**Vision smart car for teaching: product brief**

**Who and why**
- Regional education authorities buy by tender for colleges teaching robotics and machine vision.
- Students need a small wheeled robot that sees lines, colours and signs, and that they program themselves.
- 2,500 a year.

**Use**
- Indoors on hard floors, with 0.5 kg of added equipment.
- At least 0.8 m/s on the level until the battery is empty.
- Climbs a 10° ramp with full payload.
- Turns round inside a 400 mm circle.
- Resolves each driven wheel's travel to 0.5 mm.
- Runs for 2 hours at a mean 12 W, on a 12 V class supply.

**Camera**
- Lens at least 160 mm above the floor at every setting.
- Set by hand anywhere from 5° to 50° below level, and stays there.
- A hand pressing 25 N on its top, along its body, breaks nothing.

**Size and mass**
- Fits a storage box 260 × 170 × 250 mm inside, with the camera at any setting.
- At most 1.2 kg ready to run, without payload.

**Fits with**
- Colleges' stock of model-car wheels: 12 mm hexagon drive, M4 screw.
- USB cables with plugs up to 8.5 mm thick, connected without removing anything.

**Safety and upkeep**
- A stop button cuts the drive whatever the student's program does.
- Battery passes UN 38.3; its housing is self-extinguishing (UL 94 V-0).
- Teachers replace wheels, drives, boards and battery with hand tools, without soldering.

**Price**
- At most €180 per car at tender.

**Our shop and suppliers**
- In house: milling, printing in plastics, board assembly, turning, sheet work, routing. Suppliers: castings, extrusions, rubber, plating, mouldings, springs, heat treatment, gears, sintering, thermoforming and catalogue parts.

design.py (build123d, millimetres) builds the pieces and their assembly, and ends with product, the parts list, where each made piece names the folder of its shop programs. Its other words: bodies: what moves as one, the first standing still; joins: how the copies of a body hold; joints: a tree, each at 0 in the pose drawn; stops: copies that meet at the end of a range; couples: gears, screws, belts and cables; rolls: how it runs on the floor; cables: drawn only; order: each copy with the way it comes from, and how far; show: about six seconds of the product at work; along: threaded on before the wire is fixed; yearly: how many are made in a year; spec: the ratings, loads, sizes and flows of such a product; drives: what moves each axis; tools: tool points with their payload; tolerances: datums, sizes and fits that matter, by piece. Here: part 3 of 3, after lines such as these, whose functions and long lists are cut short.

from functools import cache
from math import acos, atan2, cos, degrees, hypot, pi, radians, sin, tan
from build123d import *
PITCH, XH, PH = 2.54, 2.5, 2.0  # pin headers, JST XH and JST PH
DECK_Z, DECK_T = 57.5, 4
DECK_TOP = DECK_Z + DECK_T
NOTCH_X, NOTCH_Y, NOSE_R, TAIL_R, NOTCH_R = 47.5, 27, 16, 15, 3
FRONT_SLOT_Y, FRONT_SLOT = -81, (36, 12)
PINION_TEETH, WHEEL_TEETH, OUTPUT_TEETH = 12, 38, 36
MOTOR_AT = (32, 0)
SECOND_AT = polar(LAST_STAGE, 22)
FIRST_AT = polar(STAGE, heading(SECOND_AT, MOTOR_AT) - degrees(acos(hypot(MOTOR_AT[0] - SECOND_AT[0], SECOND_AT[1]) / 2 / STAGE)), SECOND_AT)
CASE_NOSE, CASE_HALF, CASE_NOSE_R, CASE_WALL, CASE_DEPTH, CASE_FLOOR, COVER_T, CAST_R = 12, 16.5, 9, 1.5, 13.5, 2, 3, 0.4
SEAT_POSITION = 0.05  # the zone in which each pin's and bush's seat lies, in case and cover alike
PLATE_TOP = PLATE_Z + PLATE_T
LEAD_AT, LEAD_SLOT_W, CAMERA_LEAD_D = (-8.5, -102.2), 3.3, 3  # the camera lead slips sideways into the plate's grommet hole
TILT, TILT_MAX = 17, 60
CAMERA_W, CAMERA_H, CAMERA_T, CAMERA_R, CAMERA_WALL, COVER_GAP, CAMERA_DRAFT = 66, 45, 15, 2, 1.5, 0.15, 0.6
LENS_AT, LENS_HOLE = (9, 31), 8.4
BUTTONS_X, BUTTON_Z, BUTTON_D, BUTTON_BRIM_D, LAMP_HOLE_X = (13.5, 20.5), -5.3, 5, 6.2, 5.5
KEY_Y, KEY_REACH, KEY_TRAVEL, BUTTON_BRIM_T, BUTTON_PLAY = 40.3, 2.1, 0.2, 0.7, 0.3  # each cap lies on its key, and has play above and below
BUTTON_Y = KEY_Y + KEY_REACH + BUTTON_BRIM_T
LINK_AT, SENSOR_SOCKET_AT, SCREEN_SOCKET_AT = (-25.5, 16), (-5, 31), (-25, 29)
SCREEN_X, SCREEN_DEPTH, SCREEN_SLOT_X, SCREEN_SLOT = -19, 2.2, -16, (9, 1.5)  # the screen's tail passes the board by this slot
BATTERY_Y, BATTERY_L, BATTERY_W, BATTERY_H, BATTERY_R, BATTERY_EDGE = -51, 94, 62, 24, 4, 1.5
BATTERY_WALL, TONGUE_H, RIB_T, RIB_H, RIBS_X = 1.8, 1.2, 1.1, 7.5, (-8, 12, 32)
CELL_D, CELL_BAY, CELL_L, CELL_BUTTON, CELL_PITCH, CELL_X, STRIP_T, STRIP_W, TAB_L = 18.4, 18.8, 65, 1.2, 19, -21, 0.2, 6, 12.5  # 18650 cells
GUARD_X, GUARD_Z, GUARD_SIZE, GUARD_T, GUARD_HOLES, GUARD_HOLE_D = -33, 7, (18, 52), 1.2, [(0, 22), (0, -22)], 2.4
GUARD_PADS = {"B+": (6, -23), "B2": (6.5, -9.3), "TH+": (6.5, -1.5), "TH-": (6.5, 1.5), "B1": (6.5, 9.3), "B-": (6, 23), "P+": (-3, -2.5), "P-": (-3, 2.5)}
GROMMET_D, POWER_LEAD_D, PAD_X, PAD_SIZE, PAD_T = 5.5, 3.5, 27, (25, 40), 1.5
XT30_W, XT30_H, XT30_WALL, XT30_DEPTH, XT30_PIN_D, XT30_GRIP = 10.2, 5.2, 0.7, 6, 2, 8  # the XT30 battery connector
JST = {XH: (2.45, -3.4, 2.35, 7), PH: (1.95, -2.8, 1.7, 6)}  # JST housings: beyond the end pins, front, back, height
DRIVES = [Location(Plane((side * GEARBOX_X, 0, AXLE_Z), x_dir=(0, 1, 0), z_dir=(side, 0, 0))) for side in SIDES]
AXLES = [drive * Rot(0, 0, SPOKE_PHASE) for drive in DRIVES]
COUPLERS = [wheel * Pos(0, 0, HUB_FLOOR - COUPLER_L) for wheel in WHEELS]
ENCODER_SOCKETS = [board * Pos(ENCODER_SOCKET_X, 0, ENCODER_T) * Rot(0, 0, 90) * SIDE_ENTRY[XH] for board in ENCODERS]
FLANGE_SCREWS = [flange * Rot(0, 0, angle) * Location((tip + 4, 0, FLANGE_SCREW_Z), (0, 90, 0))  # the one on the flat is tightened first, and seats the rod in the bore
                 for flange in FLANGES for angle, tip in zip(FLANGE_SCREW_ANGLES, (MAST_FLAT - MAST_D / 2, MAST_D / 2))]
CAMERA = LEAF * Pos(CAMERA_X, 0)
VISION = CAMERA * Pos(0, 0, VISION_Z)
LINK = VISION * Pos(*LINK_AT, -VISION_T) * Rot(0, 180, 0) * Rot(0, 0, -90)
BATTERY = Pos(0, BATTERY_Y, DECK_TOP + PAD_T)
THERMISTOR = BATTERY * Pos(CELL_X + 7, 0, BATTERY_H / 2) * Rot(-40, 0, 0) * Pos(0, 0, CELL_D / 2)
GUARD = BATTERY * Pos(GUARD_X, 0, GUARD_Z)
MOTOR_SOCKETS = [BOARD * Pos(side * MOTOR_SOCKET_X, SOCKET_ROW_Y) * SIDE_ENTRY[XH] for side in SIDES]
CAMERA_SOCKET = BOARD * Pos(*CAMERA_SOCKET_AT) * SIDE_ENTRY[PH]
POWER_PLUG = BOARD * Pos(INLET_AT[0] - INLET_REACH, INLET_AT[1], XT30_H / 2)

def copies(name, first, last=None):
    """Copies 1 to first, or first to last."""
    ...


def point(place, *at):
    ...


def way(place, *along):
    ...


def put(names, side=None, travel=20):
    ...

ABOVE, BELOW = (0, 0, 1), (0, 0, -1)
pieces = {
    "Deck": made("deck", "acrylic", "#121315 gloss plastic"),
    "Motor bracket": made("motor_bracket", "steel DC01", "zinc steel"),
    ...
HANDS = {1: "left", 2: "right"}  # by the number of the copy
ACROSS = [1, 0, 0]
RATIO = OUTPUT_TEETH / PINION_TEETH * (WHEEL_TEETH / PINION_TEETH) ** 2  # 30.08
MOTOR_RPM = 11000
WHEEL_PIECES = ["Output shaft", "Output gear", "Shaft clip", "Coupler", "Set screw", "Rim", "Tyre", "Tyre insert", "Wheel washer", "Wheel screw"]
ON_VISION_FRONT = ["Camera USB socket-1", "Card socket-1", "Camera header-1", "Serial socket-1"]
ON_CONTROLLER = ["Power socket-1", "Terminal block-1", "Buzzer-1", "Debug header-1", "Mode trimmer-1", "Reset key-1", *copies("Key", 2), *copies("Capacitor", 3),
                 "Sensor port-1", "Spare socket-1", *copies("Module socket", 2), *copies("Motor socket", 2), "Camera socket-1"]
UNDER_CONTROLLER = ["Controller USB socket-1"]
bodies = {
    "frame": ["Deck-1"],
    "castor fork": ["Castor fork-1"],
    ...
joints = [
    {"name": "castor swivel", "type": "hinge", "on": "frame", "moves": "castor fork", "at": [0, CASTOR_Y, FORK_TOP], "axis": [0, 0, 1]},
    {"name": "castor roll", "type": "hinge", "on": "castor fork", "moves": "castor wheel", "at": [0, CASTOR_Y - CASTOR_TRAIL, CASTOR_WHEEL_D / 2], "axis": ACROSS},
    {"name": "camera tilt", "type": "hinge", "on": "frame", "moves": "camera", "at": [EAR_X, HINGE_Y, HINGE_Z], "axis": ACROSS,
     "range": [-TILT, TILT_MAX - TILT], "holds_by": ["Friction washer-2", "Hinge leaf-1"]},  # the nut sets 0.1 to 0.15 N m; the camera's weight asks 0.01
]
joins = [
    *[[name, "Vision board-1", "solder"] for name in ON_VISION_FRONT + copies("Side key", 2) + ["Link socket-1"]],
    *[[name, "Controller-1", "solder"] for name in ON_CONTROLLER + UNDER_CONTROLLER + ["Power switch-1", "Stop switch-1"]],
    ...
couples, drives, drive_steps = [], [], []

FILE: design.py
for k, hand in HANDS.items():
    place = DRIVES[k - 1]
    first, second = copies("Stage wheel", 2 * k - 1, 2 * k)
    outward, inward = way(place, 0, 0, 1), way(place, 0, 0, -1)
    bodies[f"{hand} wheel"] = [f"{name}-{k}" for name in WHEEL_PIECES]
    bodies[f"{hand} second gear"], bodies[f"{hand} first gear"] = [second], [first]
    bodies[f"{hand} rotor"] = [f"{name}-{k}" for name in ("Motor rotor", "Pinion", "Encoder magnet")]
    joints += [{"name": f"{hand} {name}", "type": "hinge", "on": "frame", "moves": f"{hand} {name}", "at": point(place, *at, -COVER_T), "axis": ACROSS}
               for name, at in (("wheel", (0, 0)), ("second gear", SECOND_AT), ("first gear", FIRST_AT), ("rotor", MOTOR_AT))]
    couples += [
        {"follows": f"{hand} second gear", "drive": f"{hand} wheel", "ratio": -OUTPUT_TEETH / PINION_TEETH, "between": [second, f"Output gear-{k}"]},
        {"follows": f"{hand} first gear", "drive": f"{hand} second gear", "ratio": -WHEEL_TEETH / PINION_TEETH, "between": [first, second]},
        {"follows": f"{hand} rotor", "drive": f"{hand} first gear", "ratio": -WHEEL_TEETH / PINION_TEETH, "between": [f"Pinion-{k}", first]},
    ]
    drives.append({"joint": f"{hand} wheel", "by": [f"Motor can-{k}", f"Motor rotor-{k}"], "rated": 0.1, "peak": 0.44, "speed": round(6 * MOTOR_RPM / RATIO), "brake": False})
    clinch_nuts, gear_pins = copies("Clinch nut", 4 * k - 3, 4 * k), copies("Gear pin", 2 * k - 1, 2 * k)
    joins += [
        *[[name, f"Motor bracket-{k}", "press"] for name in clinch_nuts],
        *[[name, f"Gear case-{k}", "press"] for name in gear_pins + [f"Inner bush-{k}"]],
        *[[f"{a}-{k}", f"{b}-{k}", how] for a, b, how in (
            ("Outer bush", "Gear cover", "press"), ("Output gear", "Output shaft", "press"), ("Shaft clip", "Output shaft", "snap"), ("Pinion", "Motor rotor", "press"),
            ("Encoder magnet", "Motor rotor", "press"), ("Encoder board", "Motor can", "solder"), ("Encoder socket", "Encoder board", "solder"),
            ("Tyre", "Rim", "glue"))],
    ]
    drive_steps += [
        {"group": f"{hand} encoder", "steps": [put(f"Encoder board-{k}"), put(f"Encoder socket-{k}", inward)]},
        {"group": f"{hand} motor", "steps": [put([f"Motor can-{k}", f"Motor rotor-{k}"]), put(f"Pinion-{k}", outward), put(f"@{hand} encoder", inward), put(f"Encoder magnet-{k}", inward)]},
        {"group": f"{hand} shaft", "steps": [put(f"Output shaft-{k}"), put(f"Output gear-{k}", inward)]},
        {"group": f"{hand} cover", "steps": [put(f"Gear cover-{k}"), put(f"Outer bush-{k}", outward)]},
        {"group": f"{hand} bracket", "steps": [put(f"Motor bracket-{k}"), put(clinch_nuts, BELOW, 6)]},
        {"group": f"{hand} gearmotor", "steps": [
            put(f"Gear case-{k}"), put(gear_pins + [f"Inner bush-{k}"], outward), put(f"@{hand} motor", inward), put(copies("Motor screw", 2 * k - 1, 2 * k), outward),
            put(first, outward), put(second, outward), put(f"@{hand} shaft", outward), put(f"@{hand} cover", outward, 25), put(copies("Case screw", 3 * k - 2, 3 * k), outward),
            put(f"Shaft clip-{k}", way(AXLES[k - 1], -1, 0, 0), 12), put(f"@{hand} bracket", outward, 40), put(copies("Face screw", 4 * k - 3, 4 * k), outward),
            put(f"Coupler-{k}", outward), put(f"Set screw-{k}", way(COUPLERS[k - 1], 0, 1, 0), 8), put(f"Motor plug-{k}", way(ENCODER_SOCKETS[k - 1], 0, 0, 1), 12)]},
        {"group": f"{hand} road wheel", "steps": [put(f"Tyre-{k}"), put(f"Tyre insert-{k}", outward, 30), put(f"Rim-{k}", outward, 30)]},
    ]

FACING, BEHIND, OVER = way(CAMERA, 0, 0, 1), way(CAMERA, 0, 0, -1), way(CAMERA, 0, 1, 0)
LEFT, RIGHT, FRONT, REAR = (1, 0, 0), (-1, 0, 0), (0, -1, 0), (0, 1, 0)
stops = [{"joint": "camera tilt", "at": end, "between": ["Hinge leaf-1", "Camera plate-1"]} for end in (-TILT, TILT_MAX - TILT)]
for k, x in enumerate(BUTTONS_X, 1):  # the key's dome spring brings the cap back; the cap's free play above the key is no joint
    bodies[f"key {k}"] = [f"Key plunger-{k}", f"Button cap-{k}"]
    joints.append({"name": f"key {k}", "type": "slide", "on": "camera", "moves": f"key {k}", "at": point(CAMERA, x, BUTTON_Y, BUTTON_Z), "axis": OVER, "range": [-KEY_TRAVEL, 0]})

order = [
    *drive_steps,
    {"group": "controller", "steps": [
        put("Controller-1"), put(UNDER_CONTROLLER, BELOW), put(ON_CONTROLLER, ABOVE), put(["Power switch-1", "Switch lever-1"], ABOVE), put(["Stop switch-1", "Stop button-1"], ABOVE)]},
    {"group": "cells", "steps": [
        put("Cell-2"), put(["Cell-1", "Cell-3"], ABOVE), put(["Cell insulator-1", "Cell insulator-3"], LEFT), put("Cell insulator-2", RIGHT),
        put(["Cell link-1", "Cell tab-2"], LEFT), put(["Cell link-2", "Cell tab-1"], RIGHT), put("Thermistor-1", ABOVE)]},
    {"group": "battery", "steps": [
        put("Battery tray-1"), put("Protection board-1", ABOVE), put(copies("Protection screw", 2), ABOVE), put("@cells", ABOVE, 30), put("Lead grommet-1", ABOVE),
        put("Battery lid-1", ABOVE)]},
    {"group": "vision board", "steps": [put("Vision board-1"), put(ON_VISION_FRONT, FACING), *[put([f"Side key-{k}", f"Key plunger-{k}"], FACING) for k in (1, 2)],
                                      put(["Camera unit-1", "Lens-1"], FACING), put("Link socket-1", BEHIND)]},
    {"group": "camera front", "steps": [put("Camera cover-1"), put(copies("Cover insert", 2), FACING)]},
    {"group": "camera", "steps": [
        put("Camera shell-1"), put(copies("Shell insert", 4), FACING),
        {"put": copies("Button cap", 2), "path": [way(CAMERA, 0, -3, 0), way(CAMERA, 0, 0, 15)]},
        {"put": ["@vision board"], "path": [[-1.4, 0, 0], way(CAMERA, 0, 0, 25)]},
        put("Screen-1", BEHIND),  # its tail comes up through the board, and is latched in its socket while the cover is off
        put("@camera front", FACING), put(copies("Camera screw", 4), FACING), put("Memory card-1", LEFT)]},
    {"group": "hinge", "steps": [
        put("Hinge shaft-1"), *[put(name, LEFT) for name in (
            "Friction washer-1", "Hinge leaf-1", "Friction washer-2", "Wave washer-1", "Hinge washer-1", "Wave washer-2", "Hinge washer-2", "Hinge nut-1")]]},
    {"group": "head", "steps": [
        put("Camera plate-1"), put("Plate grommet-1", ABOVE, 6), put("@hinge", FRONT), put(copies("Plate screw", 5, 6), ABOVE), put(copies("Plate nut", 5, 6), BELOW),
        put("Mast flange-2", BELOW), put(copies("Plate screw", 4), ABOVE), put(copies("Plate nut", 4), BELOW), put("@camera", BEHIND, 50), put(copies("Leaf screw", 2), FACING)]},
    put("Deck-1"),
    put(["Mast flange-1", *copies("Board pillar", 4)], ABOVE), put(copies("Flange screw", 4), ABOVE), put(copies("Deck washer", 8), BELOW), put(copies("Deck nut", 8), BELOW),
    put(copies("Castor standoff", 4), BELOW), put(copies("Standoff screw", 4), ABOVE),
    put(["Castor plate-1", "Castor fork-1", "Castor wheel-1"], BELOW), put(copies("Castor screw", 4), BELOW),
    *[put(f"@{hand} gearmotor", BELOW, 50) for hand in HANDS.values()], put(copies("Bracket screw", 8), ABOVE),
    put("@controller", ABOVE), put(copies("Board screw", 4), ABOVE),
    put(["Display pins-1", "Display board-1", "Display glass-1"], ABOVE), put(["Radio pins-1", "Radio board-1", "Radio sleeve-1"], ABOVE),
    put([*copies("Motor plug", 3, 4), "Link plug-2"], REAR, 15),
    *[put(f"{name}", way(DRIVES[k - 1], 0, 0, 1), 35) for k, hand in HANDS.items() for name in (f"@{hand} road wheel", f"Wheel washer-{k}", f"Wheel screw-{k}")],
    put("Mast-1", ABOVE), *[put(f"Mast screw-{k}", way(FLANGE_SCREWS[k - 1], 0, 0, 1), 8) for k in (1, 2)],
    put("@head", ABOVE), *[put(f"Mast screw-{k}", way(FLANGE_SCREWS[k - 1], 0, 0, 1), 8) for k in (3, 4)], put("Link plug-1", BEHIND, 12),
    put(copies("Battery pad", 2), ABOVE), put("@battery", ABOVE, 30), put("Power plug-1", RIGHT, 15),
]


def via(place, at, along, body="frame"):
    return [body, point(place, *at), way(place, *along)]


def lead(d, colour, *through):
    return {"d": d, "finish": f"{colour} plastic", "through": list(through)}


def motor_core(k, pin, colour):
    """From the encoder's plug up under the deck, back over the motor, and round through the deck's notch into the controller's plug."""
    start, end = via(ENCODER_SOCKETS[k], ((2.5 - pin) * XH, 0, PLUG_TOP), ABOVE), via(MOTOR_SOCKETS[k], ((2.5 - pin) * XH, 0, PLUG_TOP), BELOW)
    (x0, y0, z0), (x1, y1, z1) = start[1], end[1]
    return lead(WIRE_D, colour, start, via(CAR, ((x0 + x1) / 2, y0 - hypot(x1 - x0, OVER_MOTORS - z0) / 2, (z0 + OVER_MOTORS) / 2), (x1 - x0, 0, OVER_MOTORS - z0)),
                via(CAR, (x1, y0, OVER_MOTORS), REAR), via(CAR, (x1, y1, OVER_MOTORS), REAR),
                *[via(CAR, (x1, y1 + CORE_LOOP_R, z), ABOVE) for z in (OVER_MOTORS + CORE_LOOP_R, z1 - CORE_LOOP_R)], end)


def pack_wire(pad, colour, *start):
    """From a strip or the lead's end, along the cells and down onto the protection board."""
    return lead(WIRE_D, colour, *start, via(GUARD, (*GUARD_PADS[pad], GUARD_T), BELOW))


CAR = Location()
WIRE_D, FLEX_T = 1.2, 0.3  # 22 AWG cores and flex tails
LEAD_DROP = (-14, FRONT_SLOT_Y - 3.2)  # in the deck's front slot, which passes the camera lead's plug
PLUG_TOP, LINK_TOP, UNDER_DECK = JST[XH][3] + 2, JST[PH][3] + 2, DECK_Z - 12
OVER_MOTORS, CORE_LOOP_R, LEAD_LOOP_R, LEAD_LANE_X = DECK_Z - 4, 6, 11, 20  # the leads' way between deck and motors
WIRE_Z, CELL_END, OUTER_LANE = (BATTERY_H + STRIP_W + WIRE_D) / 2, CELL_X + CELL_L, CELL_PITCH + CELL_D / 2
MOTOR_CORES = ("red", "black", "yellow", "green", "blue", "white")  # motor +, 0 V, Hall A, Hall B, 3.3 V, motor -

# Rails. Pack: three cells behind the protection board (over- and under-voltage, thermistor, cuts off at 7.5 A), 11.1 V and 12.6 V full, by the battery lead to the power socket.
# The pack is charged through the same plug.
# VM: the pack through the 7 A fuse and the main switch's transistor (6 milliohms), 6.4 A with both motors stalled.
# A 13 V suppressor diode across VM takes what slowing motors feed back while the pack takes no charge
# 5 V: step-down from VM, 2 A. 3.3 V: regulator from 5 V, 0.8 A.
# Left and right motor, 3 A stalled: one bridge of four transistors each (12 A), with a gate driver and dead time, on cores 1 and 6 of its motor lead; it brakes by shorting the motor.
# A resettable fuse in core 1 opens within seconds if a wheel is jammed.
# Speed is ramped at 2 m/s2, as the castor would lift at 4.
# Left and right encoder, 3.3 V and 10 mA: two timer inputs each, on cores 2 to 5 of the same lead.
# Camera, 5 V and 0.3 A: serial port 2, by the four-core camera lead; its sensor and screen hang on flex tails.
# Display (3.3 V) and radio (5 V, serial port 3) plug into the controller.
# The stop button takes 3.3 V off both gate drivers' enable pins, which 1 k then holds at 0.25 V: the drives are cut and braked, whatever the program does.
cables = [
    *[motor_core(k, pin, colour) for k in (0, 1) for pin, colour in enumerate(MOTOR_CORES)],
    lead(CAMERA_LEAD_D, "black", via(LINK, (0, 0, LINK_TOP), ABOVE, "camera"), via(CAR, (-18, -100, PLATE_TOP + 25), (0.5, 0.4, -0.7)),
         via(CAR, (*LEAD_AT, PLATE_TOP), BELOW), via(CAR, (*LEAD_AT, DECK_TOP + 25), BELOW), via(CAR, (*LEAD_DROP, DECK_TOP), BELOW), via(CAR, (*LEAD_DROP, DECK_Z), BELOW),
         via(CAR, (LEAD_DROP[0], LEAD_DROP[1] + 12, UNDER_DECK), (0, 1, 0)),
         via(CAR, (LEAD_LANE_X, -NOTCH_Y, OVER_MOTORS), REAR), via(CAR, (LEAD_LANE_X, point(CAMERA_SOCKET, 0, 0, LINK_TOP)[1], OVER_MOTORS), REAR),
         via(CAMERA_SOCKET, (-2, LEAD_LOOP_R, LINK_TOP + LEAD_LOOP_R), (0.15, -1, 0)), via(CAMERA_SOCKET, (0, 0, LINK_TOP), BELOW)),
    lead(POWER_LEAD_D, "black", via(BATTERY, (BATTERY_WALL + 1.4 - BATTERY_L / 2, 0, BATTERY_H / 2), RIGHT), via(BATTERY, (-BATTERY_L / 2 - 2.5, 0, BATTERY_H / 2), RIGHT),
         via(BATTERY, (-BATTERY_L / 2 - 19, 20, BATTERY_H / 2), (0, 1, 0)), via(POWER_PLUG, (-XT30_GRIP - 12.5, -13, 2), (0, 1, 0)),
         via(POWER_PLUG, (-XT30_GRIP, 0, 0), LEFT)),
    *[pack_wire(pad, colour, via(BATTERY, (BATTERY_WALL + 1.4 - BATTERY_L / 2, y, BATTERY_H / 2), LEFT)) for pad, colour, y in (("P+", "red", -0.8), ("P-", "black", 0.8))],
    *[pack_wire(pad, colour, *[via(BATTERY, (x, y, WIRE_Z), RIGHT) for x in run]) for pad, colour, y, run in (
        ("B+", "red", -OUTER_LANE, (CELL_END, CELL_X)), ("B1", "yellow", CELL_PITCH / 2, (CELL_END, CELL_X)), ("B2", "blue", -CELL_PITCH / 2, (CELL_X,)), ("B-", "black", OUTER_LANE, (CELL_X,)))],
    *[lead(0.5, "black", via(THERMISTOR, (-2.5, y, 0.5), RIGHT), via(BATTERY, (CELL_X - 1, 8 + y, WIRE_Z + 0.3 - y), RIGHT), via(GUARD, (*GUARD_PADS[pad], GUARD_T), BELOW))
      for pad, y in (("TH+", -0.4), ("TH-", 0.4))],
    lead(FLEX_T, "orange", via(VISION, (LENS_AT[0] - 4.25, LENS_AT[1], 0.6), RIGHT, "camera"), via(VISION, (SENSOR_SOCKET_AT[0] + 3, SENSOR_SOCKET_AT[1], 0.6), RIGHT, "camera")),
    lead(FLEX_T, "orange", via(CAMERA, (SCREEN_SLOT_X, SCREEN_SOCKET_AT[1], SCREEN_DEPTH - CAMERA_T), ABOVE, "camera"),  # a loop of slack lies between board and cover
         *[via(VISION, (SCREEN_SLOT_X + x, SCREEN_SOCKET_AT[1], z), along, "camera")
           for x, z, along in ((0, 0, ABOVE), (2, 3.3, ABOVE), (0.3, 5, RIGHT), (-1.8, 2.7, BELOW), (-3.8, 0.7, RIGHT))],
         via(VISION, (SCREEN_SOCKET_AT[0] + 3, SCREEN_SOCKET_AT[1], 0.7), RIGHT, "camera")),
]

# Case and cover are each drilled and reamed in one clamping, through hardened jig bushes, so that any cover goes onto any case's two pins.
tolerances = {
    name: {"datums": [[MOTOR_AT[0], CASE_HALF - CASE_WALL / 2, -COVER_T], [0, 0, z], point(CAR, *SECOND_AT, z)],
           "features": [{"at": point(CAR, *at, z), "size": "H7", "position": SEAT_POSITION} for at in ((0, 0), FIRST_AT, SECOND_AT)]}
    for name, z in (("Gear case", CASE_FLOOR / 2 - CASE_DEPTH), ("Gear cover", -COVER_T / 2))
}

product = {
    "name": "Vision smart car",
    "yearly": 2500,
    "pieces": pieces,
    "bodies": bodies,
    "joins": joins,
    "joints": joints,
    "stops": stops,
    "couples": couples,
    "drives": drives,
    "rolls": {"along": [0, -1, 0], "wheels": [["left wheel", "Tyre-1"], ["right wheel", "Tyre-2"], ["castor roll", "Castor wheel-1"]]},
    "tools": [{"on": "Battery lid-1", "at": point(BATTERY, 0, 0, BATTERY_H), "payload_kg": 0.5}],
    "tolerances": tolerances,
    "cables": cables,
    "order": order,
    "show": [
        {"move": {"camera tilt": 35}, "seconds": 1},
        {"move": {"roll": -80}, "seconds": 1},
        {"move": {"castor swivel": 180}, "seconds": 0.8},
        {"move": {"roll": 200}, "seconds": 2.2},
        {"move": {"camera tilt": -10}, "seconds": 1},
    ],
    "spec": {"grams": 1050,
             "volts": 12, "watts": 12, "run_hours": 2,
             "loads": [{"on": "Camera shell-1", "newtons": 25, "way": way(CAMERA, 0, -1, 0), "at": point(CAMERA, BUTTONS_X[0] - 5, CAMERA_H, BUTTON_Z)}]},
}
